**Background**

An appliance maker with its own moulding, stamping and circuit-board lines supplies several household brands. It needs a robot vacuum cleaner that also wet-mops, for people who want floors cleaned while they are out. Each brand gives the top face its own look.

**Goals**

- Volume: 60,000 a year.
- Clean hard floors and carpet with pile up to 4 mm, and sweep to within 35 mm of a room's inside corner.
- Map and find its way in dark rooms.
- Fan suction of at least 3,000 Pa.
- Hold at least 280 ml of dust and 250 ml of water.
- Drive at 0.25 m/s or more and cross 20 mm thresholds, the height allowed in barrier-free homes.
- Run 2 hours on a charge, from a 14.4 V battery, drawing at most 50 W.
- Let the owner clear hair from the floor brush without tools.

**Constraints**

- Turn on the spot within a 410 mm circle, soft bristles excepted. Height at most 110 mm, mass at most 4.5 kg.
- Stop at stair edges, on touching furniture, when wedged under it and when lifted.
- Existing charging dock: 24 V, 1.2 A, 38 kHz beacon. It touches the underside at two points 92 mm apart, 54 mm behind the foremost point.
- Existing emptying station, same supply and beacon, entered backward. It touches the rear flanks at two points 250 mm apart, 37 mm above the floor, and draws dust from a 30 x 14 mm opening on the centre line, 25 to 39 mm above the floor.
- Existing mop plate: two hooks, 10 mm wide and 236 mm apart, enter 79 mm ahead of the rearmost point. It takes water at three points, 67 mm apart in a row 67 mm ahead of the rearmost point.

The designer's answer:

**A body that can always turn away**

The turning circle decides the outline. A square-fronted body reaches corners better, but with its front half a width ahead of the wheels it could be only 410/√2 = 290 mm wide to turn within 410 mm, and its brush would shrink with it. A round body of 350 mm, with its wheels 9.5 mm behind the centre, sweeps 350 + 2 x 9.5 = 369 mm; the side brush's rubber arms reach slightly further, to 372 mm.

In a corner, the circle leaves a gap that a side brush must fill. I put the brush 108 mm right and 93 mm ahead of the centre, with bristle tips at a radius of 78 mm. With both walls touching, the corner is √(67² + 82²) = 106 mm from its shaft, so the tips stop 28 mm short.

**Seeing in the dark within 110 mm**

A ceiling camera would keep the top flat, but it needs light. I take a bought lidar. It has to look over the deck, which lies at 80 mm because the wheel housings reach almost 74 mm. The turret over it ends at 98 mm. The turret stands on three light springs and sinks 1.7 mm onto a switch, so the robot notices when it is wedged.

**Wheels that follow the floor**

Two driven wheels near the middle and a front caster let it turn on the spot. A wheel on a vertical slide would need guides, and a gearbox that rides with it. I hang each wheel on a trailing arm instead, and the arm is the gearbox. It drops 26.5 degrees, which lowers the axle by 56 x sin 26.5° = 25 mm.

The suspension spring (0.9 mm wire, 39 coils of 6.1 mm mean diameter) has a rate of 81,500 x 0.9⁴/(8 x 6.1³ x 39) = 0.755 N/mm. Stretched 24.8 mm, it pulls with about 18.7 N on a 30.7 mm lever, which gives 10 N at the wheel. I estimate that the wheel carries 13 N, so on a level floor the arm rests on its upper stop and the ride height stays fixed.

The robot weighs 3.8 kg, plus 0.35 kg of load: 41 N. If carpet drags with 0.15 of that, each 70 mm wheel needs 0.11 N m; the drive is rated at 0.15. At a 20 mm step the weight acts √(35² − 15²) = 32 mm from the edge. With a full container I expect 16 N a wheel, so 0.51 N m. The drive is rated for 0.55 N m at its peak. That leaves too little: climbing can unload the caster, and with all 41 N on the two wheels each needs 41/2 x 0.032 = 0.66 N m.

Four spur stages give 58.6 to 1. At 0.55 N m the last mesh carries 0.55/0.0112 = 49 N. Its pinion is glass-filled nylon; elsewhere acetal and nylon gears alternate, so like never runs on like. The axle turns in a bronze bush whose middle is 5 mm from the tyre's. If all 41 N lands on one wheel, the bush takes 52 N.

The TPU tyre doesn't bond to its acetal hub. Eight keys drive it, and a lip on each side of the rim keeps it on.

On a 20 mm step, friction alone would take a coefficient of 32/15 = 2.1, about twice what TPU gives. The tread's 20 blocks are therefore 3 mm deep and run straight across the tyre, since staggered rows would keep the edge from hooking in. A square edge enters their 4.8 mm gaps by 4.8/(32/15 + 15/32) = 1.8 mm. It then bears on a block's flank, which takes only 15/32 = 0.47.

**A floor brush that floats**

A brush fixed to the chassis would either miss hard floors or dig into carpet. The deck with the 164 mm roller hinges 46 mm ahead of the roller's axis, which can rise 4.9 mm and fall 1.0 mm. Three TPU blades alternate with three bristle rows.

The roller needs 0.06 N m running and 0.2 N m at most. Through 7.3 to 1 at 85% efficiency, the peak asks 32 mN m of the motor. Its constant is 14.4 V/1,047 rad/s = 13.8 mN m/A, so the 2.6 A cut-off allows 36. The side brush needs 0.15 N m at most, through 31.2 to 1: 6 mN m at 80% efficiency, or about 0.3 A, where its drive is cut.

For hair, the owner pushes a thumb slide 2.8 mm. Its bolt leaves a keeper that it overlaps by 2 mm, the guard swings off and the roller tilts out.

**Dust and water in one drawer**

Separate bins would mean two openings and two trips to the sink. One container slides out at the rear, with dust in the middle and a tank on each side. The dust chamber is 94 x 84 x 54.5 mm, or 430 ml; less 77 for the filter box, 15 over the grip and about 15 for catch and frame, that leaves some 320 ml. The tanks hold about 290 ml together. The container is smoked polycarbonate, so the levels show.

Air passes from the roller through a 48 x 15 mm throat and a silicone bellows into the container, then through mesh, foam and HEPA filter to a bought 3,300 Pa fan. The 24 exhaust slots offer about 1,200 mm² against the throat's 730. A small pump in the container feeds three outlets through channels in a base plate. Keeping pump and tanks together means that the water side needs only two spring contacts at the joint, and no water line.

**Touch, edges and docking**

The bumper gives 4 mm. It slides and swings on a nose pin, so a hit on one flank presses that side's switch. Four infrared sensors watch the floor along the front arc; the foremost are 28 mm ahead of the caster's contact while it trails. A switch at each arm reports a hanging wheel. Both pairs of charging contacts have their own diodes, and beacon receivers look forward and backward.

**Power and leads**

Eight 18650 cells of 3.4 Ah give 8 x 3.4 x 3.6 = 98 Wh. Cells of 2.5 Ah would give 72 Wh, which 50 W drains in 1.4 h, and a lower fan setting would cost suction. The fan takes 25 W, the roller about 10, the wheels 4, lidar, pump and side brush 4, and the board perhaps 4: some 47 W.

The main board lies across the front with plugs round its edge. Wheel leads enter at the arm pivots with slack. The deck and the battery have plugs that part from below, and the leads to the top shell have loops so that it can be lifted aside.

**Pieces for 60,000 a year**

At this volume nearly every shape is injection moulded: ABS for chassis, cover and deck, PC-ABS for shell, bumper and wheel arms. Most walls have 0.6 or 1 degree of draft, and side openings lie along the pull of a slide. Axles and caster stem are cold headed, charging pads drawn from brass, guard wires bent, and foam seals die cut. Two large mouldings never shrink alike, so the shell and the bumper strip are screwed through slots with 0.5 mm each way. The top face is a separate disc, which a brand can change alone.

**Building and mending it**

Wheel arms, deck, container and lidar mount are built and run aside. The chassis first lies on its back for floor sensors, pads and caster. Upright, it takes wheel modules, side gearbox, fan, board, lidar and shell. Turned over again, it takes bumper, deck, battery and bottom cover; side brush and container come last. Battery and deck come out from below. The wheel modules go in from above, so a worn gearbox means taking off the bottom cover, the bumper, the shell and the lidar mount.

**Check against the brief**

- Volume: the processes suit 60,000 a year; tool cavities and line times have still to be worked out.
- Turning circle: met, 372 of 410 mm over the side brush's arms. Height: met, 98 of 110 mm. Mass: met, 3.8 of 4.5 kg.
- Corner: met, 28 of 35 mm. Carpet: met for lift, 4.9 mm over 4 mm pile. Pick-up on carpet and hard floors: to be tested.
- Dark rooms: met by lidar; mapping to be tested.
- Suction: met at the fan, 3,300 Pa against 3,000; to be measured at the mouth.
- Dust and water: met, about 320 and 290 ml against 280 and 250.
- Speed: met, 82 rpm on 70 mm gives 0.30 m/s against 0.25.
- Threshold: missed on paper with 0.55 N m a wheel; to be tested once the wheel drive gives 0.66 N m, with its last mesh proved at 0.66/0.0112 = 59 N. The front edge is bevelled up to 20.3 mm, and a hooked block takes a coefficient of 0.47, about half of what TPU gives. But grip on the step is unproven: 20 mm sills, square and rounded, must show that their edges find the gaps. Such a tyre may be noisier.
- Battery voltage: met, 14.4 V. Power: about 47 W, to be measured.
- Two hours: to be tested, 98/47 = 2.1 h on paper. As 47 W is an estimate, and 50 W would leave 98/50 = 1.96 h, a timed run must confirm it; if it falls short, the pack must grow or the draw come down. Charging takes a third longer than with 2.5 Ah cells.
- Hair: met, no tools.
- Touch: to be tested forward, missed in reverse, since the bumper covers only the front half. A second bumper would bar the container's way out. Firmware instead stops the robot when the encoders show its wheels held back, to be tested with light chairs and on slippery floors. The miss stays open: a rear touch sensor that lets the container out must be worked out, or the buyer asked whether this stop will do. Wedging and lifting: switches fitted, response to be tested. Stairs: to be tested forward, missed in reverse, since nothing watches the floor behind; firmware keeps reversing to ground just crossed. Backing into the station breaks that rule, so two more floor sensors must sit between wheels and mop plate; the right one may displace the speaker. Their seats among ribs and screws, the speaker's new place and the way of their leads to the board have still to be worked out.
- Dock, station and mop plate: met in position, with pads 92 mm apart and 54 behind the nose; rear contacts 251 apart and 37 up; a dust port of 30 x 14, 25 up; hook sockets 236 apart and 79 ahead of the tail; water outlets 67 apart and 67 ahead of it. Supply: met, the charger draws at most 1.1 of 1.2 A. Docking to be tested.
- Brand look: met, the 308 mm top disc changes alone.

Two things are left to the toolmaker's detail drawings: upright steps in the partings of the large moulds, and sharp roots at hidden ribs.

The model that follows still lacks the two rear floor sensors, the stronger wheel drive and an answer to touch in reverse, and release waits for them and for the tests named in the check.

design.py (build123d, millimetres) builds the pieces and their assembly, and ends with product, the parts list, where each made piece names the folder of its shop programs. Its other words: bodies: what moves as one, the first standing still; joins: how the copies of a body hold; joints: a tree, each at 0 in the pose drawn; stops: copies that meet at the end of a range; couples: gears, screws, belts and cables; followers: pushed along until they touch; rolls: how it runs on the floor; springs: their two ends; cables: drawn only; order: each copy with the way it comes from, and how far; show: about six seconds of the product at work; along: threaded on before the wire is fixed; bends: pressed aside as the other moves; limbs: a latch, tab or flap that bends as part of its piece; yearly: how many are made in a year; spec: the ratings, loads, sizes and flows of such a product; drives: what moves each axis; tools: tool points with their payload. Part 1 of 4:

FILE: design.py
"""Round lidar robot vacuum and mop, 350 x 98. It stands on its wheels: nose toward -y, its left toward +x."""
import functools
import math

from build123d import *

# ---- Mouldings and screws
WALL, SKIN, FLANK, THIN = 2.5, 2.5, 3, 1.6  # chassis, bottom cover, shell and bumper, gear cases
DRAFT, DEEP_DRAFT, GATE_ROOM = 1, 0.6, 0.5  # GATE_ROOM: left free for a gate's vestige
PILOT, CLEAR, BOSS = 2.3, 3.2, 6.2  # for 2.9 screws for plastics
SMALL_PILOT, SMALL_CLEAR, SMALL_BOSS = 1.75, 2.5, 4.6  # for 2.2 screws
TINY_PILOT, TINY_BOSS = 1.35, 4  # for the 1.7 screws of the switches

# ---- Body
RADIUS, HEIGHT = 175, 98
BELLY, FLAT_R, CONE_R, CONE_Z, LIP_R = 10, 142, 165.5, 19, 171.3
RIM_Z, DECK_Z = 21.5, 80  # lower edge of the flanks; top face
CEILING, TRIM_Z, TRIM_R, TRIM_GATE = 73.8, 77, 154, (0, 25)
FLOOR, FLOOR_TOP, FLOOR_R = 25, 27.5, 167.5  # the chassis plate
NOTCH = (13, 21)  # gap between bumper and rear flank, along y
LABEL, LABEL_Y = (100, 38), -22.7
COVER_SCREWS = [(s * x, y) for x, y in ((71.2, -116.5), (69.7, -34.3), (122.2, 54.2)) for s in (-1, 1)]
TAIL_SCREWS = [(s * 119.3, 108.6) for s in (-1, 1)]
COVER_SEAT, TAIL_SEAT = 13.7, 23.2  # where their heads bear
LAND_Z, COVER_TIP = 20, [(95.5, 136.4), (104, 138.6)]  # the flat land behind the cone, and the line that cuts off its tips
MOP_X, MOP_Y, MOP_ROUND, MOP_RELIEF = (107.4, 113, 123.4), (96, 102.5, 112), 1.5, 1.4  # a socket for the mop plate, with a three-cornered relief in its floor
SHELL_SCREWS = [(s * x, y) for x, y in ((58, -137), (136, 58), (106, 102)) for s in (-1, 1)]
SHELL_POST = 64  # where the shell's bosses stand on the chassis's posts; their screws go in from below
SHRINK_PLAY = 0.5  # each way, in the slots by which two large mouldings are screwed together
VENT_Y, VENT_Z, VENT_L = (52, 78), range(36, 62, 5), 22  # exhaust slots in both flanks
NOSE_FLAT = 164.9  # the bottom cover's edge runs straight ahead of the caster
SILL_R, SILL_Z, SILL_BEVEL = 164.8, 20.3, 40  # its front half is bevelled up to here, and so rides onto a 20 mm threshold
MAIN_SWITCH, MAIN_SWITCH_ANGLE, MAIN_SWITCH_Z, KNOB_TRAVEL = (11.6, 6, 5), 11, 62, 3  # in the left flank
HOLDER_SCREWS, HOLDER_Z = [(162.5, s * 5.7) for s in (-1, 1)], (54, 55.5, 56)  # its holder: underside, seats of the bosses, top of the floor

# ---- Bumper
BUMP, SWAY, STRIP_R = 4, 2.2, 165  # it gives backward, and its ends give inward
NOSE_PIN, NOSE_PIN_D = (0, -163.5), 3.6  # it slides and swings on this pin of its strip
STRIP_TOP = FLOOR - 0.3  # the floor's edge runs between the strip and the bumper's runners, with this play
RUNNER_ANGLES, END_RUNNER_Y = (-25, 25), 6
STRIP_SCREW_R, STRIP_SEAT, BUMPER_BOSS_Z, LUG_R, END_LUG_X = 168.5, 23.3, 33, 2.7, 166
STRIP_ANGLES = [s * a for a in (10.7, 39.6, 58.8, 88.6) for s in (-1, 1)]  # from the nose
EYE_ANGLES, EYE_R, EYE_Z = (0, -49.2, 49.2), 161.3, 57  # obstacle and wall sensors
NOSE_WINDOW, SIDE_WINDOW, WINDOW_H = (-38, 38), (120, 140), 12
BUMP_SWITCH_ANGLES, BUMP_SWITCH_R, BUMP_SWITCH_Z = (-33, 33), 161.4, 28.9  # the levers touch the bumper at rest
LEAF_Y, LEAF_Z, LEAF_T, LEAF_R = -151.9, 41, 0.4, 2.4  # the bumper's bow spring
LEAF_ROOT, LEAF_ARM, LEAF_TIP, LEAF_BENDS, LEAF_BAND = 14, 40, 6, (16.3, 34.5), (3, 11)
LEAF_SCREWS, LEAF_TAB = [(-6, -145), (6, -145)], (20, 11)

# ---- Cliff sensors and charging pads
CLIFFS = [(155.8, -17.8), (155.8, 17.8), (156.6, -65.9), (156.6, 65.9)]  # radius, angle from the nose
CLIFF_NOTCH, EYE_BOARD, EYE_PEG, EYE_LEAD = (29, 5.2), (27, 8.5, 1), 11.5, 8.2  # the notch: its width, and its reach behind the sensor's middle
SENSOR_BOARD = (EYE_BOARD[0], 7.4, EYE_BOARD[2])  # narrower than its window, to clear the wheel arms
EYE_HOLE = (6.8, 4.9)  # in the floor over a cliff sensor's leads; their JST ZHR-3 plug, 6 x 3.4, passes it
EYE_EAR, EYE_EAR_Z = -16.3, 22.6  # a screw holds a cliff window by its ear
EYE_PAIR, HOOD, HOOD_FIN = 3.6, (13.2, 5.8, 4), (1.4, 1.2)  # emitter and receiver from the middle, and their light barrier
NOSE_BOARD, NOSE_BEACONS = (48, 10, 1), 15.5  # with a receiver for the dock's beacon on each side
BOARD_PLAY, BOARD_LIP = 0.1, 1  # the upright boards stand in slots
PAD_AT, PAD, PAD_SEAT, PAD_Z = [(-45.8, -120.8), (45.8, -120.8)], (22, 17), (31.4, 25), 9.4
PAD_H, PAD_T, PAD_CORNER, PAD_EDGE, PAD_TAB, PAD_FOLD = 1.6, 0.4, 1.6, 1, 4, 2.2  # a drawn cap
CONTACT_T, CONTACT_TAB, CONTACT_GRIP, CONTACT_FOLD = 0.4, 3, 2, 3

# ---- Docking backward: a beacon receiver and a charging contact in each rear flank
REAR_ANGLE, REAR_WINDOW, CONTACT, CONTACT_Z = 44, (113, 129), (14, 20), 37  # from the wheels' axis; the window along y
BEACON_BOARD, BEACON_AT, BEACON_LEAD = (12, 12, 1), (125, 103), 4.2

# ---- Caster
CASTER_Y, WELL_D, WELL_TOP, SOCKET_TOP = -129, 49, 33, 43
TRAIL, CASTER_D, CASTER_W, CASTER_PIN = 8.5, 26, 23, (2.5, 32)
STEM_D, STEM_Z, FORK_GATE = 4, 27, (-5.6, 0)
SNAP_MOUTH, SNAP_THROAT, SNAP_LAND, SNAP_LIP = 2.7, 2.36, 0.8, 1.5  # the pin's way in: widths, where the lead-in ends under its axis, and the lips' length

# ---- Gears: (module, teeth of the pinion, teeth of the wheel) for each stage
WHEEL_STAGES = [(0.5, 13, 36), (0.5, 14, 38), (0.6, 13, 38), (0.7, 12, 32)]  # 58.6 to 1
SIDE_STAGES = [*WHEEL_STAGES[:2], (0.6, 13, 54)]  # 31.2 to 1
ROLLER_STAGES = [(0.5, 12, 48), (0.7, 12, 32), (0.7, 32, 22)]  # 7.3 to 1, through an idler
SHIFT, BACKLASH, PIN_D, PIN_L, PIN_FOOT = 0.3, 0.05, 2, 14, 0.6  # the pins lie in blind holes at both ends
GEAR_HUB, GEAR_GATE = 5.6, 2.2  # a gear's hub at its gated end, and the gate's place on it
CASE_H, LAYERS = 14.5, [(2, 4.8), (5.1, 7.9), (8.4, 12.3)]  # heights over the motor's face

# ---- Motors: can diameter, length, shaft, its length, boss, its height, screws from the middle, their thread
WHEEL_MOTOR = (24.4, 30.8, 2, 8, 6.4, 1.5, 8.5, 2.5)
SIDE_MOTOR = (24.4, 18.3, 2, 8, 6.4, 1.5, 8.5, 2.5)
ROLLER_MOTOR = (27.7, 37.8, 2.3, 12, 10, 2, 8, 2.5)

# ---- Wheels
TYRE_D, TYRE_W, RIM_D, BLOCKS, TREAD = 70, 18, 59.6, 20, 3
ARM_X, PIVOT_Y, AXLE_Z, DROP = 127, -46.5, TYRE_D / 2, 26.5  # DROP: degrees to the fully hanging wheel
ARM_R, ARM_END_R, ARM_SPLIT, SLEEVE_R, TRUNNION_R = 15.4, 16, 8.5, 14.2, 4
ARM_SCREWS = [(-11.4, 0), (18.7, -12.1), (18.7, 12.1), (48.3, -12.6), (48.3, 12.6)]
AXLE_D, AXLE_TIP_D, BUSH_D, HUB_FACE = 5, 4, 9, -18.5
RIM_W, TYRE_LIP = 15.8, 1.5  # the tyre doesn't bond to the hub, and grips both edges of its rim
HORN, HORN_LEAN, HORN_R, HORN_T = 31.5, 13, 4, 2.6  # the spring's lever
SPRING_WIRE, HORN_EYE, PRONG = 0.9, 2.6, 3.6  # the spring's hooks lie in the horn's eye and behind the first prong of a fork
HOOD_X, ARM_BOX_X, ARM_BOX_Y, ARM_ROOF = (107, 127.2), (126.7, 144), (-62.4, 27.5), 52.3
HOUSING_SCREWS, ANCHOR_Y = [(131, -68.3), (137, 33.5), (111, 52.5)], 20
WHEEL_OPENING = [(107, -34.5), (126.3, -34.5), (126.3, -46.8), (145.5, -45.5), (145.5, 26.3), (128, 26.3), (128, 45.7), (107, 45.7)]

# ---- Side brush
BRUSH_AT, DISH_AT, DISH_R, DISH_DEPTH = (-108, -93), (-102, -86.5), 35, 3
BRUSH_HUB_D, BRUSH_ARM, BRUSH_TIP, BRUSH_TURN, BRUSH_HEX = 26, 37, 78, 81, 6
SIDE_FOLDS, SIDE_EARS = (0, 75, 160), [(2, -22.5), (28, -15), (28, 30)]
BRUSH_SEAT, BRUSH_SHAFT_D = 7.5, 7.4
TUFT_Z, TUFT_SLOPE, TUFT_ROOT = 5.2, 14, 7  # straight, the tips would lie 5 below the floor

# ---- Main roller, deck and guard
ROLLER_X, ROLLER_Y, ROLLER_Z, ROLLER_L, ROLLER_R, CORE_R = 3, 40.5, 19.3, 164, 19, 10.5
ROW_TWIST, ROW_APEX, ROW_ROUND, TUFT_PITCH, TUFTS_A_ROW, TUFT_HOLE, TUFT_SPREAD = 88, -13, 14, 3.87, 41, (2.5, 2.4), 5
BLADE_TWIST, BLADE_AT, BLADE_T, BLADE_FOOT, BLADE_SEAT = 36, -26, (2, 1), 5.2, (1.8, 1.1)  # its middle angle; root and tip; the seat's floor and depth
CORE_BORE, CORE_KEY, CORE_RING, CAP_PLUG = 6.7, (2.2, 7.8), (9, 1.5), 8
MOUTH_X, MOUTH_Y, GUARD_X, GUARD_Y, GUARD_Z = (-83.5, 89), (25.5, 55.5), 101.5, (20.5, 77.6), 6
WIRES_X, WIRE_D, WIRE_Y, WIRE_Z = (-26, 32), 1.2, (23.6, 57.4), 4.7
WIRE_BEND, WIRE_SEAT, WIRE_FOLD = 1.3, 7.6, 2.6  # its ends are folded over inside the guard
GUARD_TAIL, STIRRUPS_X = (82.5, 80), (-38, 44)  # half the width of its bevelled rear edge, and where that ends
GUARD_RAIL, GUARD_LUG = 63.8, (0.15, 2.4, 2.5, 0.7)  # the back of its rear rail, and the deck's lugs behind that: play, thickness, height, lead-in
POCKET_X, POCKET_Y, POCKET_Z = (30.2, 47), 68.6, 13.5  # the two finger pockets
THUMB_X, THUMB_Z, LATCH_Y, LATCH_TRAVEL = (-36.1, -33.2), 8.6, (69.2, 76.6), 2.8  # the slider in the robot's right pocket
LATCH_X, LATCH_Z, LATCH_PLAY, KEEPER_X = (-66, -29.4), (15, 18.25), 0.1, (-70, -64)  # its bolt lies on the deck's keeper
LATCH_POST, LATCH_CHEEK, LATCH_SCREWS, LATCH_COVER = (-48.6, -46.8), (-61.7, -60.1), [(-55.5, 66.3), (-42, 66.3)], 1.5
SKID, SKID_AT, LIP_Y = (5.7, 19, 0.5), [(-95.8, 53.7), (95.8, 53.7)], (59.5, 62)
TROUGH_R, DECK_DROP, DECK_LIFT, TRAIN_SLOPE, TRAIN_X, TRAIN_H = 20.6, 1.2, 6, 22, -85.5, 12.2
TRAIN_SCREWS, HINGE_R, ROLLER_SQUARE = [(7.5, 11.3), (26, -12.3), (60.3, 0)], 2.5, 5
CAP_NECK, NECK_PLAY = 8, 0.5  # the idle cap's neck runs free in the deck's end wall
ROLLER_SHAFT, GEAR_BUSH = (-ROLLER_L / 2 - 2, ROLLER_L / 2 + 11.4), (10, 13, -0.8, 2.2)  # bore, outside, from, to
THROAT_X, THROAT_Z, THROAT_END = 24, (24, 39.3), 68
TUNNEL_X, TUNNEL_Y, TUNNEL_Z, BOX_WALL = 102.5, (13, 80.2), 53, 2.3

# ---- Container
BIN_Y, BIN_X, BIN_FLARE, BIN_TOP, BIN_WING = 84.5, 92.7, 3.2, 69.5, 108
BIN_FILLET = 1.1  # in the corners of its chambers
PLATE_R, PLATE_Y, PLATE_TOP, PLATE_SCREWS = 147, 138.5, 13, [(-85.7, 112.8), (85.7, 112.8)]
OUTLETS = [(-67, 108), (0, 108), (67, 108)]
CHANNELS = [[OUTLETS[0], OUTLETS[2]], *[[(s * 31, 108), (s * 31, 119.5), (s * 51, 119.5), (s * 51, 130.5), (0, 130.5)] for s in (-1, 1)]]
GRIP_Y, GRIP_TOP, GRIP_X, GRIP_SCREWS = 140, 18, (42, 33), [(-31.2, 154.6), (31.2, 154.6)]
DUST_X, PUMP_AT, PUMP_H, PUMP_PORTS, DRAINS = 47, (58, 95), 38, 3.5, [(-78, 90), (78, 90)]
LID_HINGE, LID_X, LID_END, LID_OPEN = (89.6, 68), 45.2, 135, 92
FILTER_X, FILTER_Y, FILTER_Z, FILTER_WALL, FILTER_LUGS = 39.5, (89.4, 121.4), (44, 46.5, 49, 57), 2.1, (-22, 22)
OUTLET_X, OUTLET_TOP, LEDGE_X, LEDGE_Y, LEDGE_Z = 38, 65.5, 42, 131.4, (65.6, 67.75)  # the lid's gasket lies on the ledge
PORT_Z, EMPTY_X, FLAP_PEG_Z, FLAP_SEAT = (25, 39), 15, 42, (171, 172.6)
FILLS, FILL_D = [(-70, 126), (70, 126)], 14  # each tank has its filler, with a vented plug
CATCH_SCREW, CATCH_Z, CATCH_T, KEEPER_Z, RECESS_X = (0, 146.5), 66, 1.5, 69.8, 16.2
DOOR_TOP, BUTTON_X, BUTTON_Y, BARB_X, BARB_PLAY = BIN_TOP + 2.5, 9, 160.5, (10.6, 13.6), 0.35  # the catch's button stands in a notch of the shell
PLUG_AT, PLUG_PINS, PAD_FLANGE = (58, 61.6), (-3, 3), 0.8  # x and z of the pump's spring contacts; their target's flange

# ---- Battery, boards, fan and lidar
PACK, PACK_Y, BAY, BAY_Z, PACK_LEAD = (135, 37, 37), -81.5, (136.2, 38.2), 50.9, (-36, -53)
PACK_PLUG, PACK_PLUG_Z, PACK_SLEEVE = (13, 5.2), (21.6, 42.6), 35  # the pack is unplugged from below
BOARD, BOARD_Y, BOARD_Z = (160, 57, 1.6), -102.5, 57.5
BOARD_SCREWS = [(-62, -92), (62, -92), (-15, -118), (15, -118)]
SOCKETS = {  # the way that each faces, and its place along that edge of the board
    "side brush": (-90, -72), "right bumper": (-90, -46), "pads": (-90, -24), "nose": (-90, -5), "keys": (-90, 22), "left bumper": (-90, 46),
    "left wheel": (0, -96), "right wheel": (180, -96),
    "speaker": (90, -73), "roller": (90, -61.5), "battery": (90, PACK_LEAD[0]), "fan": (90, 59), "container": (90, 73)}
TOP_SOCKETS = {  # these are plugged from above
    "turret": (-22, -84.5), "lidar": (-8, -84.5),
    **{f"{side} {name}": (s * x, y) for side, s in (("left", 1), ("right", -1))
       for name, x, y in (("cliff", 36, -126), ("wall", 75.5, -117), ("edge", 75.5, -108), ("drop", 75.5, -86), ("beacon", 69.5, -87), ("flank", 68, -108))}}
ROLLER_LEAD, ROLLER_PLUG, ROLLER_PLUG_Z = (-52, 14), (8, 5.2), (42, 58)  # the deck is unplugged from below
COOLING_X, COOLING_SLOT = range(-82, -53, 7), (3.4, 20)  # exhaust air passes through these over the roller's motor
KEY_BOARD, KEYS_Y, KEYS_X, KEY_SCREWS_X, KEY_Z = (66, 18, 1), -102, (-14, 14), (-28.5, 28.5), 71
SPEAKER_AT, SPEAKER_D = (-128, 80), 28
FAN_AT, FAN_R, FAN_Z, INLET_D, GASKET_T = (38, -25), 33, (29, 53.9), 30, 2.2  # the gaskets are squeezed to 1.5
NOZZLE, BAFFLE_X, FOAM = (-6, -48), -27, (22, 22, 8)  # the exhaust blows at a foam pad and spreads over the boards to the vents
DUCT_Z, MOUNT_Z, MOUNT_TOP, MOUNT_X, DUCT_END = 55.4, 64.6, 67, 102, 82.25
DUCT = [(12, -52), (64, -52), (72, -44), (72, 15), (40, 62), (40, DUCT_END), (-40, DUCT_END), (-40, 62), (4, 15), (4, -44)]
MOUNT_SCREWS = [(-50, -66), (50, -66), (-50, 40), (66, 48)]
LIDAR_AT, LIDAR_EAR_R, LIDAR_EARS, LIDAR_MOTOR = (0, -32), 39, (30, 150, 245, 295), (43, 190)
BELT_Z, HEAD_R, PULLEY_R = 71.3, 29.5, 6
TURRET_R, TURRET_EAR_R, TURRET_EARS, TURRET_FINGER, TURRET_SINK, EAR_Z = 36, 46, (90, 222, 318), (52, 104), 1.7, 71.8

SWITCH, SWITCH_PITCH, SWITCH_HINGE, SWITCH_LIFT = (12.8, 6.5, 5.8), 6.5, (-5.4, 5.3), 20  # 13 x 6 detector switch
LEVER, LEVER_TURN = 14, 18.5
SWITCH_TAGS = (-5.08, 0, 5.08)  # from the hinge's end: common, normally open, normally closed; the first two are wired


def sin(angle):
    return math.sin(math.radians(angle))


def cos(angle):
    return math.cos(math.radians(angle))


def tan(angle):
    return math.tan(math.radians(angle))


def polar(radius, angle, centre=(0, 0)):
    return (centre[0] + radius * cos(angle), centre[1] + radius * sin(angle))


def axes_of(stages, turns=None):
    """Gear axes from the output at the origin back to the motor."""
    points = [(0, 0)]
    for (module, small, large), turn in zip(stages[::-1], turns or [0] * len(stages)):
        points.append(polar(module * (small + large) / 2, turn, points[-1]))
    return points


def mesh(stages, points, start=0):
    """Where the output gear, each cluster and the motor's pinion stand so that their teeth engage."""
    angles = [start]
    for (_, small, large), a, b in zip(stages[::-1], points, points[1:]):
        line = math.degrees(math.atan2(b[1] - a[1], b[0] - a[0]))
        angles.append(line + 180 + (180 - (angles[-1] - line) * large) / small)
    return [Location((*p, 0), angle) for p, angle in zip(points, angles)]


ARM = axes_of(WHEEL_STAGES)[-1][0]  # pivot to axle
AXLE_Y = PIVOT_Y + ARM
ARM_AXES = [(ARM - x, 0) for x, _ in axes_of(WHEEL_STAGES)]
SIDE_AXES, TRAIN_AXES = axes_of(SIDE_STAGES, SIDE_FOLDS), axes_of(ROLLER_STAGES)
HINGE_Y, HINGE_Z = polar(TRAIN_AXES[-1][0], 180 - TRAIN_SLOPE, (ROLLER_Y, ROLLER_Z))
HORN_TIP = polar(HORN, 90 + HORN_LEAN)
SPRING_X, SPRING_Z = ARM_X + CASE_H - HORN_T / 2, AXLE_Z + HORN_TIP[1]
SPRING_Y, SPRING_END = PIVOT_Y + HORN_TIP[0] + (HORN_EYE - SPRING_WIRE) / 2, ANCHOR_Y + PRONG + SPRING_WIRE / 2
LATCH_MID = (sum(LATCH_Y) / 2, sum(LATCH_Z) / 2)
CAP_AT = BLADE_AT + BLADE_TWIST / 2  # the caps' keys lie under the blades' ends
DROP_SWITCH = (135.6, PIVOT_Y + 16.35, ARM_ROOF + 3.8)
TRAIN = Plane((TRAIN_X, ROLLER_Y, ROLLER_Z), (0, -cos(TRAIN_SLOPE), sin(TRAIN_SLOPE)), (-1, 0, 0))
SIDE_DRIVE = Plane((*BRUSH_AT, FLOOR_TOP + CASE_H), (1, 0, 0), (0, 0, -1))
SIDE_SCREWS, SIDE_DOWELS = ([(BRUSH_AT[0] + x, BRUSH_AT[1] - y) for x, y in points] for points in (SIDE_EARS, SIDE_AXES[1:3]))
ACROSS = Plane.YZ  # sketches in (y, z), extruded along x
AFT = Plane((0, 0, 0), (-1, 0, 0), (0, 1, 0))  # sketches in (-x, z), extruded along y


# ---------------------------------------------------------------- sketches and features
def rect(x0, x1, y0, y1, radius=0):
    with BuildSketch() as sketch:
        with Locations(((x0 + x1) / 2, (y0 + y1) / 2)):
            if radius:
                RectangleRounded(abs(x1 - x0), abs(y1 - y0), radius)
            else:
                Rectangle(abs(x1 - x0), abs(y1 - y0))
    return sketch.sketch


def rects(places, width, depth, radius=0):
    return Sketch([f for x, y in places for f in rect(x - width / 2, x + width / 2, y - depth / 2, y + depth / 2, radius).faces()])


def discs(places, diameter):
    with BuildSketch() as sketch:
        with Locations(*map(tuple, places)):
            Circle(diameter / 2)
    return sketch.sketch


def disc(diameter, at=(0, 0)):
    return discs([at], diameter)


def polygon(points, radius=0):
    area = sum(a[0] * b[1] - b[0] * a[1] for a, b in zip(points, [*points[1:], points[0]]))
    with BuildSketch() as sketch:
        Polygon(*(points if area > 0 else points[::-1]), align=None)
        if radius:
            fillet(sketch.vertices(), radius)
    return sketch.sketch


def hexagon(flats):
    return polygon([polar(flats / 2 / cos(30), a) for a in range(0, 360, 60)])


def sector(inner, outer, start, end, centre=(0, 0)):
    with BuildSketch() as sketch:
        with BuildLine():
            for radius in (inner, outer):
                CenterArc(centre, radius, start, end - start)
            for angle in (start, end):
                Line(polar(inner, angle, centre), polar(outer, angle, centre))
        make_face()
    return sketch.sketch


def ribs(thickness, along=(), across=()):
    """along: (x, from y, to y) for each rib; across: (y, from x, to x)."""
    half = thickness / 2
    with BuildSketch() as sketch:
        add([*(rect(x - half, x + half, *span) for x, *span in along), *(rect(*span, y - half, y + half) for y, *span in across)])
    return sketch.sketch


def grown(sketch, amount):
    with BuildSketch() as result:
        add(sketch)
        offset(amount=amount, kind=Kind.INTERSECTION)
    return result.sketch


def hull(circles, grow=0):
    """The taut outline round (centre, radius) circles that are listed anticlockwise."""
    circles = [(c, r + grow) for c, r in circles]
    pairs = list(zip(circles, circles[1:] + circles[:1]))
    normals = [math.degrees(math.atan2(b[1] - a[1], b[0] - a[0]) - math.acos((r - q) / math.dist(a, b))) for (a, r), (b, q) in pairs]
    with BuildSketch() as sketch:
        with BuildLine():
            for ((a, r), (b, q)), normal, following in zip(pairs, normals, normals[1:] + normals[:1]):
                Line(polar(r, normal, a), polar(q, normal, b))
                CenterArc(b, q, normal, (following - normal) % 360)
        make_face()
    return sketch.sketch


def track(points, width):
    """A band with round ends along the points."""
    with BuildSketch() as sketch:
        for a, b in zip(points, points[1:]):
            add(hull([(a, width / 2), (b, width / 2)]))
    return sketch.sketch


def slots(places, width, turn=0):
    """Slots that point away from the robot's centre."""
    ways = [math.degrees(math.atan2(y, x)) + turn for x, y in places]
    return Sketch([track([polar(s * SHRINK_PLAY, way, at) for s in (-1, 1)], width).face() for at, way in zip(places, ways)])


def arch(centre, radius, foot):
    """A circle whose sides run down to the height foot, spreading by the draft."""
    spread = radius / cos(DRAFT) + (centre[1] - foot) * tan(DRAFT)
    right, left = polar(radius, DRAFT, centre), polar(radius, 180 - DRAFT, centre)
    with BuildSketch() as sketch:
        with BuildLine():
            Polyline(left, (centre[0] - spread, foot), (centre[0] + spread, foot), right)
            ThreePointArc(right, polar(radius, 90, centre), left)
        make_face()
    return sketch.sketch


def strip(points, thickness, radius):
    """The section of a bent strip with this middle line and inner radius."""
    with BuildSketch() as sketch:
        with BuildLine() as middle:
            FilletPolyline(*points, radius=radius + thickness / 2)
        trace(middle.edges(), thickness)
    return sketch.sketch


def teeth(module, count, shift):
    """Involute teeth, 20 degrees; a tooth points along +x."""
    pitch = module * count / 2
    base, tip, root = pitch * cos(20), pitch + module * (1 + shift), pitch - module * (1.25 - shift)
    foot = max(base, root)

    def half(radius):
        roll = math.acos(base / radius)
        thick = module * (math.pi / 2 + 2 * shift * tan(20)) - BACKLASH
        return math.degrees(thick / 2 / pitch + tan(20) - math.radians(20) - math.tan(roll) + roll)

    edges = []
    for k in range(count):
        at = k * 360 / count
        rising, falling = ([polar(r, at + side * half(r)) for r in (foot, (foot + tip) / 2, tip)] for side in (-1, 1))
        gap = [falling[0], polar(root, at + half(foot)), polar(root, at + 360 / count - half(foot)), polar(foot, at + 360 / count - half(foot))]
        gap = gap if foot - root > 0.05 else [gap[0], gap[3]]
        edges += [Edge.make_three_point_arc(*rising), Edge.make_line(rising[2], falling[2]), Edge.make_three_point_arc(*falling[::-1])]
        edges += [Edge.make_line(a, b) for a, b in zip(gap, gap[1:])]
    return Face(Wire(edges))


def prism(sketch, z0, z1, taper=DRAFT, on=Plane.XY):
    """The sketch at height z0, extruded to z1; it narrows on the way by the draft."""
    way, solids = Vector(0, 0, z1 - z0), []
    for face in sketch.faces():
        solid = Solid.extrude(Pos(0, 0, z0) * face, way)
        if taper:
            sides = [f for f in solid.faces() if abs(f.normal_at().Z) < 0.5]
            solid = solid.draft(sides, Plane((0, 0, z0), z_dir=way), taper)
        solids.append(on.location * solid)
    return Part(solids)


def pad(sketch, z0, z1, taper=DRAFT, on=Plane.XY):
    add(prism(sketch, z0, z1, taper, on))


def pocket(sketch, z0, z1, taper=DRAFT, on=Plane.XY):
    add(prism(sketch, z0, z1, taper, on), mode=Mode.SUBTRACT)


def holes(places, diameter, z0, z1, on=Plane.XY):
    """Cored holes; the long ones have draft."""
    return prism(discs(places, diameter), z0, z1, DEEP_DRAFT if diameter > 3 and abs(z1 - z0) > 5 else 0, on)


def bore(places, diameter, z0, z1, on=Plane.XY):
    add(holes(places, diameter, z0, z1, on), mode=Mode.SUBTRACT)


def pilots(places, diameter, mouth, floor, on=Plane.XY):
    """Deep holes for thread-forming screws: drafted, with this diameter half-way down."""
    return prism(discs(places, diameter + abs(floor - mouth) * tan(DEEP_DRAFT)), mouth, floor, DEEP_DRAFT, on)


def seat(diameter, mouth, floor, at=(0, 0)):
    """A seat for a bush: a drafted lead-in, then a land that grips."""
    land = floor + math.copysign(3, mouth - floor)
    pocket(disc(diameter - 0.06, at), mouth, floor, 0)
    pocket(disc(diameter - 0.04, at), land, mouth, -DRAFT)


def pin_seats(places, on=Plane.XY):
    """Blind holes for both ends of the gear pins, 0.2 longer than they are."""
    bore(places, PIN_D + 0.02, PIN_FOOT - 0.1, PIN_FOOT + PIN_L + 0.1, on)


def gate_grooves(places, face, into, on=Plane.XY):
    """The gears bear on a land round each pin."""
    pocket(discs(places, GEAR_HUB + 0.5) - discs(places, 2 * GEAR_GATE - 1.2), face, face + into * GATE_ROOM, 2 * DRAFT, on)


def spun(profile, at=(0, 0)):
    """A (radius, z) profile revolved about an upright axis."""
    with BuildPart() as body:
        with BuildSketch(Plane.XZ):
            add(polygon(profile) if isinstance(profile, list) else profile)
        revolve(axis=Axis.Z)
    return Pos(*at) * body.part.rotate(Axis.Z, 97)


def both(sketch):
    """The sketch and its mirror image across the centre line."""
    return Sketch([*sketch.faces(), *(f.mirror(Plane.YZ) for f in sketch.faces())])


def on_rim(radius, angle, z=0):
    """A place at an angle from the nose, with -y pointing outward."""
    return Rot(0, 0, angle) * Pos(0, -radius, z)


def rim_point(radius, angle, along=0):
    return polar(along, angle, polar(radius, angle - 90))


def xyz(place, x=0, y=0, z=0):
    return [round(v, 3) for v in (place * Pos(x, y, z)).position]


def flank_r(z):
    return RADIUS - (z - RIM_Z) * tan(DEEP_DRAFT)


def bin_front(z):
    return BIN_Y - (z - BELLY) * tan(DEEP_DRAFT)


def bin_plan(grow=0, front=BIN_Y, back=180, radius=0):
    half = BIN_X + grow
    return polygon([(s * (half + (y - BIN_Y) * tan(BIN_FLARE)), y) for s, y in ((-1, front), (1, front), (1, back), (-1, back))], radius)


# ---------------------------------------------------------------- body
@functools.cache
def under_belly(rise=0):
    """All that lies below the belly with its cone and the side brush's dish, raised by rise."""
    with BuildPart() as air:
        add(spun([(0, 0), (0, BELLY), (FLAT_R, BELLY), (CONE_R, CONE_Z), (CONE_R + 1, LAND_Z), (LIP_R + 1.5, LAND_Z), (LIP_R + 1.5, 0)]))
        add(spun([(0, 1), (0, BELLY + DISH_DEPTH), (10, BELLY + DISH_DEPTH), (DISH_R + 5, BELLY - DISH_DEPTH / 5), (DISH_R + 5, 1)], DISH_AT))
    return Pos(0, 0, rise) * air.part


def cliff_places():
    """Each cliff sensor's place; its +x, where the leads leave, points toward the nose."""
    return [on_rim(radius, angle) * Rot(0, 0, 180 if angle > 0 else 0) for radius, angle in CLIFFS]


def bump_switch_places():
    """One lies on its other side, so that both levers point toward the nose."""
    return [on_rim(BUMP_SWITCH_R, angle, BUMP_SWITCH_Z + SWITCH[2] * (angle < 0)) * (Rot(180, 0, 0) if angle < 0 else Rot(0, 0, 180)) for angle in BUMP_SWITCH_ANGLES]


def board_holder(board, top, notch):
    """For a board that stands between y = -thickness and 0: a wall, and a slotted post at each end. notch: half width and floor of the wall's opening."""
    half, foot, front = board[0] / 2, EYE_Z - board[1] / 2, -board[2] - BOARD_PLAY
    with BuildPart() as holder:
        pad(rect(-half, half, -3.3, front + 0.2) + both(rect(half - 2.2, half + 1.9, -3.3, 1.6)), FLOOR_TOP, top, DEEP_DRAFT)
        slot = rect(-half - 0.15, half + 0.15, front, BOARD_PLAY) + rect(BOARD_LIP - half, half - BOARD_LIP, front, 3)
        pocket(slot, foot, top + 1, -DEEP_DRAFT)
        pocket(rect(-notch[0], notch[0], -5, 1), notch[1], top + 1, -DRAFT)
    return holder.part


def board_stands():
    """Place and size of each upright board, and the notch in its wall: the forward sensors look through theirs, and a beacon board's lead passes over it."""
    eyes = [(on_rim(EYE_R, angle), SENSOR_BOARD if angle else NOSE_BOARD) for angle in EYE_ANGLES]
    return [*[(place, board, (board[0] / 2 - 3.6, EYE_Z - board[1] / 2 + 0.6)) for place, board in eyes],
            *[(Pos(s * BEACON_AT[0], BEACON_AT[1] + BEACON_BOARD[2]), BEACON_BOARD, (3.4, EYE_Z + 2)) for s in (-1, 1)]]


def mop_socket():
    """It runs aft, flares on its inner side and opens into the land."""
    (inner, side, outer), (front, knee, back) = MOP_X, MOP_Y
    return polygon([(side, front), (outer, front), (outer, 140), (inner, 140), (inner, back), (side, knee)], MOP_ROUND)


def mop_relief():
    """Beside the flare; the mop plate's catch clicks into it."""
    (inner, side, _), (_, knee, back) = MOP_X, MOP_Y
    return polygon([(side + 1, knee - 1.4), (side + 1, back), (inner + 0.2, back)], 0.5)


def cliff_notch():
    """In the bottom cover's edge; its mouth flares."""
    half, back = CLIFF_NOTCH[0] / 2, CLIFF_NOTCH[1]
    side = [(half, back), (half, -5), (half + 2.5, -9), (half + 2.5, -14)]
    return polygon([*side, *[(-x, y) for x, y in side[::-1]]], 1.5)


def make_bottom_cover():
    opening = GUARD_X + 0.8
    with BuildPart() as cover:
        add(under_belly(SKIN))
        add(prism(disc(2 * LIP_R), FLOOR - 0.3, 0), mode=Mode.INTERSECT)
        pocket(rect(-180, 180, -180, NOTCH[1]) - disc(2 * CONE_R - 0.1), 30, 0, 0)  # the front half ends at the bumper's strip
        pocket(rect(-180, 180, -180, NOTCH[1]), RIM_Z - 0.7, 30, 0)
        pocket(rect(-30, 30, -180, -NOSE_FLAT), 0, 30, 0)
        bevel = spun([(SILL_R - (SILL_Z - BELLY) / tan(SILL_BEVEL), BELLY), (SILL_R, SILL_Z), (RADIUS, SILL_Z), (RADIUS, BELLY)])
        add(bevel & prism(rect(-180, 180, -180, NOTCH[1]), 0, 30, 0), mode=Mode.SUBTRACT)
        add([prism(discs(COVER_SCREWS, 10.6), BELLY + 1, COVER_SEAT + 1.8),  # screw wells
             prism(discs(TAIL_SCREWS, 11), BELLY + 1, FLOOR),
             prism(both(grown(mop_socket(), 2) & disc(2 * CONE_R + 3)), BELLY + 1, LAND_Z + SKIN),
             prism(rect(-88, 88, 82.1, 83.9), BELLY + 1, 18.5, DEEP_DRAFT),  # bridge ahead of the container
             prism(rects([(s * (TUNNEL_X + 1.15), HINGE_Y) for s in (-1, 1)], 2.1, 4.9), BELLY + 1, HINGE_Z - HINGE_R - 0.1, DEEP_DRAFT)])  # they close the deck's hinges
        add(under_belly(), mode=Mode.SUBTRACT)
        pocket(both(polygon([*COVER_TIP, (COVER_TIP[1][0], 150), (COVER_TIP[0][0], 150)])), BELLY, FLOOR, 0)
        add([prism(rects([(0, LABEL_Y)], *LABEL, 4), 0, BELLY + 0.5, 0),
             prism(both(polygon(WHEEL_OPENING, 2)), 0, 24, 0),
             prism(rect(-opening, opening, GUARD_Y[0] - 0.7, GUARD_Y[1] + 1.7) + rect(-84.5, 84.5, 70, 82.1), 0, 20, 0),
             prism(bin_plan(0.6, 83.9), 0, 30, 0),
             prism(disc(WELL_D, (0, CASTER_Y)), 0, 24, 0),
             prism(disc(BRUSH_HUB_D + 3, BRUSH_AT), 0, 24, 0),
             prism(rects(PAD_AT, PAD_SEAT[0] + 0.9, PAD_SEAT[1] + 0.9, 5.4), 0, 20, 0),
             prism(Sketch([(on_rim(*cliff) * cliff_notch()).face() for cliff in CLIFFS]), 0, 24, 0),
             prism(both(mop_socket()), LAND_Z, BELLY, -DRAFT),
             prism(discs(COVER_SCREWS, 7.2), COVER_SEAT, BELLY - 1, -2)], mode=Mode.SUBTRACT)
        pocket(rect(-opening, opening, 12, GUARD_Y[0]), 20, BELLY + SKIN - (GUARD_Y[0] - 0.7 - HINGE_Y) * tan(DECK_DROP), 0)  # the deck's lower stop
        pocket(both(mop_relief()), LAND_Z, LAND_Z + MOP_RELIEF, 8)
        pocket(discs(TAIL_SCREWS, 7.2), TAIL_SEAT, BELLY, -DRAFT)
        bore(COVER_SCREWS + TAIL_SCREWS, CLEAR - 0.2, BELLY, 30)
    return cover.part


def chassis_plate():
    """The floor's outline, with the notches in which the bumper floats.

    The slot at the nose centres it, and the two at the ends stop it. A hit on a flank swings that end inward and back, which trips that side's switch alone.
    """
    with BuildSketch() as plate:
        Circle(FLOOR_R)
        add(disc(2 * LIP_R) & rect(-180, 180, NOTCH[1] + 0.3, 180))
        add(both(rect(160, RADIUS - FLANK - SWAY - 0.4, -14, NOTCH[0] - 0.5)))
        add(both(rect(STRIP_R - 0.5, 180, NOTCH[0] - 0.5, NOTCH[1] + 0.3)), mode=Mode.SUBTRACT)
        for x, y in (rim_point(STRIP_SCREW_R, angle) for angle in STRIP_ANGLES[:-2]):
            add(hull([((x, y), LUG_R + SWAY + 0.3), ((x, y + BUMP), LUG_R + SWAY + 0.3)]) - disc(2 * STRIP_R - 6.8), mode=Mode.SUBTRACT)
        y, back = rim_point(STRIP_SCREW_R, STRIP_ANGLES[-1])[1], BUMP - 0.05
        add(both(rect(END_LUG_X - SWAY - LUG_R, 180, y - LUG_R - 0.1, y + back + LUG_R + 0.1, 2)), mode=Mode.SUBTRACT)
        add(track([(0, -RADIUS), (0, NOSE_PIN[1] + BUMP + 0.3)], NOSE_PIN_D + 0.3), mode=Mode.SUBTRACT)
    return plate.sketch


def tunnel_plan(grow=0):
    x, (front, back) = TUNNEL_X + grow, TUNNEL_Y
    return polygon([(-x, -22.5 - grow), (-39.5 + grow, -22.5 - grow), (-39.5 + grow, front - grow), (93 - grow, front - grow), (93 - grow, -13 - grow), (x, -13 - grow), (x, back + grow), (-x, back + grow)])

def make_chassis():
    well, wall, box = (0, CASTER_Y), BOX_WALL, BAY[0] / 2 + 1
    lift = (ROLLER_Y - HINGE_Y) * sin(DECK_LIFT) + (HINGE_Z - ROLLER_Z) * (1 - cos(DECK_LIFT))
    module_screws = [(s * x, y) for x, y in HOUSING_SCREWS for s in (-1, 1)] + SIDE_SCREWS
    posts = [(BOARD_SCREWS[:2], SMALL_PILOT, BAY_Z, BOARD_Z), (BOARD_SCREWS[2:], SMALL_PILOT, WELL_TOP, BOARD_Z), (MOUNT_SCREWS[:2], PILOT, BAY_Z, MOUNT_Z), (MOUNT_SCREWS[2:], PILOT, TUNNEL_Z, MOUNT_Z)]
    switch_pegs, switch_screws = ([xyz(place, s * SWITCH_PITCH / 2)[:2] for place in bump_switch_places()] for s in (1, -1))
    cliff_screws = [xyz(place, EYE_EAR)[:2] for place in cliff_places()]
    battery_box = rects([(0, PACK_Y)], BAY[0] + 2 * WALL, BAY[1] + 2 * WALL, 4)
    bay_walls = (bin_plan(0.9 + WALL, TUNNEL_Y[1] + 0.5) - bin_plan(0.9, 70)) & disc(2 * LIP_R - 1)
    bin_stops = both(rect(78, 80, TUNNEL_Y[1] + 1, bin_front(FLOOR_TOP)))
    skirts = both(polygon([(104.2, -37.5), (124, -37.5), (124, -35.4), (106.7, -35.4), (106.7, 46.4), (128.6, 46.4), (128.6, 27.8), (146, 27.8), (146, -44), (148, -44), (148, 29.8), (130.6, 29.8), (130.6, 48.4), (104.2, 48.4)]))
    grid = ribs(1.9, [*[(x, -61.5, -23.5) for x in (-80, -56)], *[(x, -61.5, 12) for x in (*range(-28, 57, 12), 80)], (80, -110, -61), (100, -110, -68), (120, -95, -74)],
                [(-43, -80, 80), (-25, -38, 80), (-7, -38, 80), (-74, box, 124), (-92, box, 122), (-108.5, 80, 100), (-60.2, -80, 1 - box), (-60.2, box - 1, 80)])
    tail_grid = ribs(1.9, [(130, 64, 86), *[(s * 114, 47.5, 64) for s in (-1, 1)]], [(64, 104, 146), (64, -146, -104), (86, 96, 135)])
    partitions = ribs(2.3, [(-78.5, -63, -23.5), (78.5, -63, 12), (95, -122, -82), (112, -108, -82), (BAFFLE_X - 1.15, -61, -34), (-56, -48, -23.5)],
                      [(-62, -79, 1 - box), (-62, box - 1, 79), (-82, box, 139.7), (-100, box - 1, 112), (-118, 66, 95), (86, 95, 130), (66, 104, 142)])
    outriggers = both(ribs(2.3, across=[(y, 147.4, math.sqrt(160.4 ** 2 - y ** 2)) for y in (-56, -36, -18, 0)]))
    baffles = sector(155, 157.5, 8, 37) + sector(155, 157.5, 155, 172)  # ahead of the vents
    rear_rim = both(sector(166, 168.4, 50, 57)) + sector(166, 168.4, 165, 172) - bin_plan(2, 70)  # it is low behind vents, windows and switch
    with BuildPart() as chassis:
        # What hangs under the floor, down to the bottom cover
        add([prism(plan, FLOOR, BELLY, DEEP_DRAFT) for plan in (
            disc(WELL_D + 2 * WALL, well), battery_box, tunnel_plan(wall) & rect(-120, 120, -30, GUARD_Y[1] + 1), bay_walls & rect(-120, 120, BIN_Y, 180), skirts, grid, tail_grid)])
        add(under_belly(SKIN + 0.2), mode=Mode.SUBTRACT)
        add([prism(rects(PAD_AT, *PAD_SEAT, 5), PAD_Z, FLOOR, -DRAFT),
             prism(discs(COVER_SCREWS, BOSS), COVER_SEAT + 1.8, FLOOR, -DRAFT),
             prism(discs(module_screws, BOSS), FLOOR - 6, FLOOR, -DRAFT),
             prism(rects(PAD_AT, PAD[0] - 3.2, PAD[1] - 2, 1), PAD_Z, PAD_Z - PAD_H + PAD_T, 0),  # they back the pads' caps
             prism(discs(cliff_screws, SMALL_BOSS), FLOOR - EYE_BOARD[2], FLOOR, 0),
             *[prism(disc(2 * SLEEVE_R + 4.6, (PIVOT_Y, AXLE_Z)) & rect(-80, 0, 0, FLOOR + 1), s * 84, s * ARM_BOX_X[0], 0, ACROSS) for s in (-1, 1)]])  # troughs for the arms' sleeves
        pad(chassis_plate(), FLOOR, FLOOR_TOP, 0)
        # What stands on it
        add([prism(plan, FLOOR_TOP, top, DEEP_DRAFT) for plan, top in (
            (disc(WELL_D + 2 * WALL, well), WELL_TOP + WALL), (battery_box, BAY_Z + wall), (tunnel_plan(wall), TUNNEL_Z + wall), (bay_walls, BIN_TOP - 0.05), (bin_stops, 48), (partitions, 50), (outriggers, 58), (baffles, 62),
            (both(sector(159.4, 161.4, -33, -6)), 61),  # walls behind the bumper
            (rear_rim, 62), (both(sector(166.3, 168.1, 9, 51)), 34.5), (both(rect(104, 156.6, 57, 59)), 34),
            *[(sector(FAN_R + 0.3, FAN_R + 2.5, *span, FAN_AT), 48) for span in ((-25, 55), (125, 195))],  # the fan's cradle
            (rects([PACK_LEAD], PACK_PLUG[0] + 3.8, PACK_PLUG[1] + 3.8, 1), PACK_SLEEVE),
            (ribs(2.3, [(x, -61, NOZZLE[1] - 9.8) for x in (-3, 4)], [(NOZZLE[1] + 10.95, NOZZLE[0], 2)]), 46))])  # they hold the fan's nozzle
        add([place * board_holder(board, EYE_Z + 5, notch) for place, board, notch in board_stands()])
        add([prism(both(rect(ARM_BOX_X[1] + 0.1, ARM_BOX_X[1] + 2.2, PIVOT_Y - 3.9, PIVOT_Y + 3.9)), FLOOR_TOP, AXLE_Z - TRUNNION_R - 0.1),  # seats under the arms' trunnions
             prism(disc(SPEAKER_D + 4, SPEAKER_AT), FLOOR_TOP, FLOOR_TOP + 3),
             prism(discs(TAIL_SCREWS, BOSS), FLOOR_TOP, FLOOR_TOP + 6.5),
             prism(discs(cliff_screws, SMALL_BOSS), FLOOR_TOP, FLOOR_TOP + 2),
             prism(discs(switch_pegs + switch_screws, TINY_BOSS), FLOOR_TOP, BUMP_SWITCH_Z), prism(discs(switch_pegs, 1.9), BUMP_SWITCH_Z, BUMP_SWITCH_Z + 3, 0),
             prism(rects([(PLUG_AT[0], DUCT_END - 4)], 12, 2), TUNNEL_Z + 1, PLUG_AT[1] - 3.1),  # under the spring plug
             prism(discs(SHELL_SCREWS, 10.2), SHELL_POST + 1, FLOOR + 1, -DEEP_DRAFT),
             prism(discs(LEAF_SCREWS, SMALL_BOSS), LEAF_Z, WELL_TOP + 1, -DRAFT),
             prism(disc(9, well), SOCKET_TOP, WELL_TOP + 1, -DRAFT),
             *[prism(discs(places, BOSS), top, foot + 1, -DEEP_DRAFT) for places, _, foot, top in posts]])
        # Rooms that open downward
        add([prism(plan, BELLY, top, DEEP_DRAFT) for plan, top in (
            (disc(WELL_D + 0.3, well), WELL_TOP), (rects([(0, PACK_Y)], BAY[0] + 0.3, BAY[1] + 0.3, 1.8), BAY_Z), (tunnel_plan(0.2), TUNNEL_Z))], mode=Mode.SUBTRACT)
        add([prism(rects([(x, ROLLER_Y + 1) for x in (-55, 60)], 2, 14), TUNNEL_Z + 0.5, ROLLER_Z + TROUGH_R + 2 + lift),  # the deck's upper stops
             prism(disc(9, well), WELL_TOP + 0.5, WELL_TOP - 0.9)])
        add([prism(rect(-THROAT_X - 3.2, THROAT_X + 3.2, 75, 90), BELLY, THROAT_Z[1] + 7.05, DEEP_DRAFT),  # the bellows is buttoned in here
             *[prism(arch((HINGE_Y, HINGE_Z), HINGE_R + 0.12, 5), s * (TUNNEL_X - 2), s * (TUNNEL_X + 4.4), 0, ACROSS) for s in (-1, 1)],
             *[prism(disc(2 * SLEEVE_R + 0.3, (PIVOT_Y, AXLE_Z)), s * 80, s * 130, 0, ACROSS) & prism(both(rect(86.4, 135, -70, -20)), FLOOR_TOP + 0.1, 0) for s in (-1, 1)],
             prism(rects(PAD_AT, PAD_SEAT[0] - 4, PAD_SEAT[1] - 4, 3), PAD_Z + CONTACT_GRIP, FLOOR_TOP + 0.01, -DRAFT),
             prism(disc(SPEAKER_D + 0.3, SPEAKER_AT), FLOOR_TOP, FLOOR_TOP + 4, 0),
             prism(discs(BOARD_SCREWS[2:], 3.4), BOARD_Z - 6.5, WELL_TOP - 0.01, -DEEP_DRAFT),  # tall posts are hollow
             prism(discs(SHELL_SCREWS, 6.9), SHELL_POST - 2, FLOOR - 0.01, -DEEP_DRAFT),
             prism(slots(SHELL_SCREWS, BOSS + 0.4), SHELL_POST, SHELL_POST + 2, 0),  # they centre the shell, however it has shrunk
             prism(rects([(PACK_LEAD[0], PACK_Y + BAY[1] / 2 + 1.5)], 8, 4), BELLY, 18)], mode=Mode.SUBTRACT)  # for the pack's lead
        # Openings and holes
        add([prism(bin_plan(0.9, TUNNEL_Y[1] + wall) - both(rect(78, 80, 70, bin_front(FLOOR_TOP))), FLOOR - 0.01, FLOOR_TOP, 0),
             prism(both(rect(*HOOD_X, -29, 46.2) + rect(*ARM_BOX_X, -61, ARM_BOX_Y[1])), FLOOR - 0.01, FLOOR_TOP + 0.01, 0),
             prism(rects([(x + s * (PAD[0] / 2 - 0.55), y) for x, y in PAD_AT for s in (-1, 1)], 1.2, PAD_TAB + 0.4), 0, PAD_Z + 3, 0),
             prism(rects([PACK_LEAD], PACK_PLUG[0] + 0.1, PACK_PLUG[1] + 0.1), FLOOR - 0.01, PACK_SLEEVE + 1, -DEEP_DRAFT),
             holes([polar(r, k * 360 / count, SPEAKER_AT) for r, count in ((0, 1), (5, 6), (10, 12)) for k in range(count)], 3.2, FLOOR - 0.01, FLOOR_TOP + 1),
             holes(SIDE_DOWELS, 4.6, FLOOR - 1, FLOOR_TOP + 1),
             prism(slots(SHELL_SCREWS, CLEAR + 0.1), SHELL_POST - 3, SHELL_POST + 1, 0),
             holes(switch_screws, TINY_PILOT, FLOOR - 1, BUMP_SWITCH_Z),
             holes([BRUSH_AT], 12.6, FLOOR - 1, FLOOR_TOP + 1),
             holes([well], STEM_D + 0.36, WELL_TOP - 1, SOCKET_TOP + 0.1),
             holes([xyz(place, x)[:2] for place in cliff_places() for x in (-EYE_PEG, EYE_PEG)], 2.15, FLOOR - 1, FLOOR_TOP + 0.1),
             holes(cliff_screws, SMALL_PILOT, FLOOR - 2, FLOOR_TOP + 3),
             prism(Sketch([(place * rects([(EYE_LEAD + 1 - EYE_HOLE[0] / 2, 0)], *EYE_HOLE, 0.3)).face() for place in cliff_places()]), FLOOR - 1, FLOOR_TOP + 0.1, 0),  # a cliff sensor's plug passes here
             prism(rects([ROLLER_LEAD], ROLLER_PLUG[0] + 0.1, ROLLER_PLUG[1] + 0.1), TUNNEL_Z - 1, TUNNEL_Z + 3, 0),
             prism(rects([(x, HINGE_Y) for x in COOLING_X], *COOLING_SLOT, 1.5), TUNNEL_Z - 1, TUNNEL_Z + 3, 0),
             *[pilots(places, pilot, top, max(foot + 0.9, top - (10 if pilot == PILOT else 6.6))) for places, pilot, foot, top in posts],
             holes(module_screws, PILOT, BELLY, FLOOR_TOP + 0.1),
             pilots(COVER_SCREWS, PILOT, COVER_SEAT + 1.7, FLOOR + 0.6),
             pilots(TAIL_SCREWS, PILOT, FLOOR - 0.1, FLOOR_TOP + 6.6),
             pilots(LEAF_SCREWS, SMALL_PILOT, LEAF_Z, WELL_TOP + 1.2)], mode=Mode.SUBTRACT)
    return chassis.part


def flank_section(inner, under):
    """Section of a flank with its rounded shoulder, which runs in to the radius inner; under: the shoulder's underside."""
    with BuildSketch() as section:
        add(polygon([(RADIUS, RIM_Z), (flank_r(DECK_Z), DECK_Z), (inner, DECK_Z), (inner, under), (flank_r(under) - FLANK, under), (RADIUS - FLANK, RIM_Z)]))
        fillet(section.vertices().group_by(Axis.Y)[-1].sort_by(Axis.X)[-1], 5)
        fillet(section.vertices().filter_by_position(Axis.Y, under - 0.01, under + 0.01).sort_by(Axis.X)[-1], 2)
        chamfer(section.vertices().group_by(Axis.Y)[0].sort_by(Axis.X)[-1], 0.4)
    return section.sketch


def vents():
    return rects([(y + VENT_L / 2, z) for y in VENT_Y for z in VENT_Z], VENT_L, 2.4, 1.1)


def window_opening(span, play=0):
    return prism(rect(-span[0] - play, -span[1] + play, EYE_Z - WINDOW_H / 2 + play, EYE_Z + WINDOW_H / 2 - play, 4 - play), -60, -190, 0, AFT)


def on_flank(angle, z):
    """A place on the inner face of the rear flank, with x up along it and z pointing outward."""
    return Rot(0, 0, angle) * Pos(flank_r(z) - FLANK, 0, z) * Rot(0, -90 - DEEP_DRAFT, 0) * Rot(180, 0, 0)


def flank_openings(side):
    """What a slide cores in a rear flank: vents, window, the contact's seat and slots, and on the left the main switch's."""
    def cored(sketch, start):
        return prism(sketch, side * start, side * 182, 0, ACROSS)

    def sunk(sketch, place):
        return cored(sketch, 100) & place * prism(rects([(0, 0)], 200, 200), CONTACT_GRIP, 100, 0)

    contact, switch = on_flank(90 - side * (90 - REAR_ANGLE), CONTACT_Z), on_flank(MAIN_SWITCH_ANGLE, MAIN_SWITCH_Z)
    tabs, knob = (xyz(place, z=CONTACT_GRIP / 2)[1] for place in (contact, switch))
    rooms = [cored(vents(), 128), cored(rect(*REAR_WINDOW, EYE_Z - WINDOW_H / 2, EYE_Z + WINDOW_H / 2, 4), 111),
             sunk(rect(*REAR_WINDOW, CONTACT_Z - CONTACT[0] / 2 - 2.5, CONTACT_Z + CONTACT[0] / 2 + 2.5, 1), contact),
             cored(rects([(tabs, CONTACT_Z + s * (CONTACT[0] / 2 + 0.9)) for s in (-1, 1)], 4, 1.2), 116)]
    if side > 0:
        rooms += [sunk(rects([(knob, MAIN_SWITCH_Z)], 11, 18, 4), switch), cored(rects([(knob, MAIN_SWITCH_Z)], 4.2, 3.6 + KNOB_TRAVEL, 0.4), 164)]
    return rooms


def make_top_shell():
    key_screws = [(x, KEYS_Y) for x in KEY_SCREWS_X]
    deep = ribs(1.9, [(s * x, y0, y1) for s in (-1, 1) for x, y0, y1 in ((35, -160, -133), (85, -140, 78), (110, -120, -62))],
                [*[(y, s * 85, s * x) for s in (-1, 1) for y, x in ((-100, 130), (-62, 150), (48, 148), (77, 134))]])
    shallow = ribs(1.9, [(s * 62, -124, 78) for s in (-1, 1)] + [(0, 28, 78)], [*[(y, -85, 85) for y in (-124, 28, 54, 77)], (-84, -85, PACK_LEAD[0] - 8), (-84, PACK_LEAD[0] + 8, 85)])
    with BuildPart() as shell:
        add(spun([(0, CEILING), (0, TRIM_Z), (TRIM_R + 0.3, TRIM_Z), (TRIM_R + 0.35, DECK_Z), (TRIM_R + 2.6, DECK_Z), (TRIM_R + 2.65, TRIM_Z - 0.8), (STRIP_R - 0.05, TRIM_Z - 0.8), (STRIP_R, CEILING),
                  (160.4, CEILING), (160.2, 63), (158.4, 63), (158.2, CEILING)]))
        pocket(rect(-190, 190, NOTCH[1] + 0.5, 190) - disc(2 * TRIM_R + 4.4), 60, DECK_Z + 1, 0)
        add(spun(flank_section(TRIM_R + 1, DECK_Z - FLANK - 0.1)) & prism(rect(-190, 190, NOTCH[1], 190), RIM_Z, DECK_Z + 1, DEEP_DRAFT))
        pocket(rect(-BIN_WING - 1.2, BIN_WING + 1.2, 100, 190), RIM_Z - 1, DOOR_TOP, DEEP_DRAFT)  # the container's door
        pocket(rect(-BUTTON_X - 1, BUTTON_X + 1, BUTTON_Y - 1.5, 190, 1.5), DOOR_TOP - 1, DECK_Z + 1, -DRAFT)
        # The main switch lies between two ribs and under a third; its holder is screwed to two bosses
        flank, shoulder = Rot(0, 0, MAIN_SWITCH_ANGLE), DECK_Z - FLANK + 0.2
        pad(flank * rects([(170.2, s * (MAIN_SWITCH[1] / 2 + 0.85)) for s in (-1, 1)], 5, 1.3), HOLDER_Z[2] + 0.3, shoulder, -DEEP_DRAFT)
        pad(flank * rects([(170.2, 0)], 5, 1.3), MAIN_SWITCH_Z + MAIN_SWITCH[0] / 2 + 0.15, shoulder, -DEEP_DRAFT)
        pad(flank * discs(HOLDER_SCREWS, SMALL_BOSS), HOLDER_Z[1], shoulder, -DEEP_DRAFT)
        add(flank * pilots(HOLDER_SCREWS, SMALL_PILOT - 0.05, HOLDER_Z[1], HOLDER_Z[1] + 16), mode=Mode.SUBTRACT)
        for place, board, _ in board_stands():  # fingers keep the upright boards in their slots
            eye = board != BEACON_BOARD
            fingers = rects([(s * board[0] / 4, -0.1) for s in (-1, 1)], 1.6, 4.4)
            pad(place * fingers, EYE_Z + board[1] / 2 + 0.3, CEILING + 0.2 if eye else shoulder, -DEEP_DRAFT)
        switch = turret_switch_place()  # and these the turret's switch in its pocket, on both sides of its lever
        pad(rects([xyz(switch, -4, 0, z)[:2] for z in (0.2, SWITCH[2] - 0.2)], 4, 1.4), xyz(switch, 0, SWITCH[1] - 1.5)[2] + 0.3, CEILING + 0.2, -DEEP_DRAFT)
        add([prism(deep & disc(2 * 159.3), CEILING, 67.4), prism(shallow, CEILING, 70.4),
             prism(discs(SHELL_SCREWS, BOSS), SHELL_POST, CEILING, -DRAFT), prism(discs(key_screws, SMALL_BOSS), CEILING, KEY_Z),
             prism(both(rect(84, 86, BIN_Y + 2, 128)), CEILING, BIN_TOP + 2.25)])  # they hold the container down
        add([pilots(SHELL_SCREWS, PILOT, SHELL_POST, CEILING), pilots(key_screws, SMALL_PILOT, KEY_Z, TRIM_Z + 0.1),
             prism(disc(9, TRIM_GATE), TRIM_Z, TRIM_Z - 0.8, 30),  # clears what is left of the trim panel's sprue
             holes([(x, KEYS_Y) for x in KEYS_X], 12, CEILING - 1, TRIM_Z + 1), holes([LIDAR_AT], 2 * TURRET_R + 7, CEILING - 1, TRIM_Z + 1),
             *flank_openings(1), *flank_openings(-1)], mode=Mode.SUBTRACT)
    return shell.part


def make_switch_holder():
    """A floor under the main switch and a fork behind it, astride its tags; x points outward."""
    under, seats, floor = HOLDER_Z
    back = flank_r(MAIN_SWITCH_Z + MAIN_SWITCH[0] / 2) - FLANK - MAIN_SWITCH[2] - 0.1
    with BuildPart() as holder:
        pad(track(HOLDER_SCREWS, 7) + rect(HOLDER_SCREWS[0][0], back + 4.4, -4.5, 4.5, 1), floor, under)
        pad(rects([(back - 1.6, s * 1.95) for s in (-1, 1)], 3.2, 2.1), floor, MAIN_SWITCH_Z + 5, DEEP_DRAFT)
        bore(HOLDER_SCREWS, SMALL_BOSS + 0.3, seats, floor + 1)
        bore(HOLDER_SCREWS, SMALL_CLEAR, under - 1, floor)
    return holder.part


def make_trim_panel():
    with BuildPart() as panel:
        pad(disc(2 * TRIM_R), TRIM_Z, DECK_Z)
        bore([LIDAR_AT], 2 * TURRET_R + 7, CEILING, DECK_Z + 1)
        for x in KEYS_X:  # the two touch keys
            add(spun([(0, DECK_Z - 0.5), (7, DECK_Z - 0.5), (10, DECK_Z + 0.5), (0, DECK_Z + 0.5)], (x, KEYS_Y)), mode=Mode.SUBTRACT)
    return panel.part
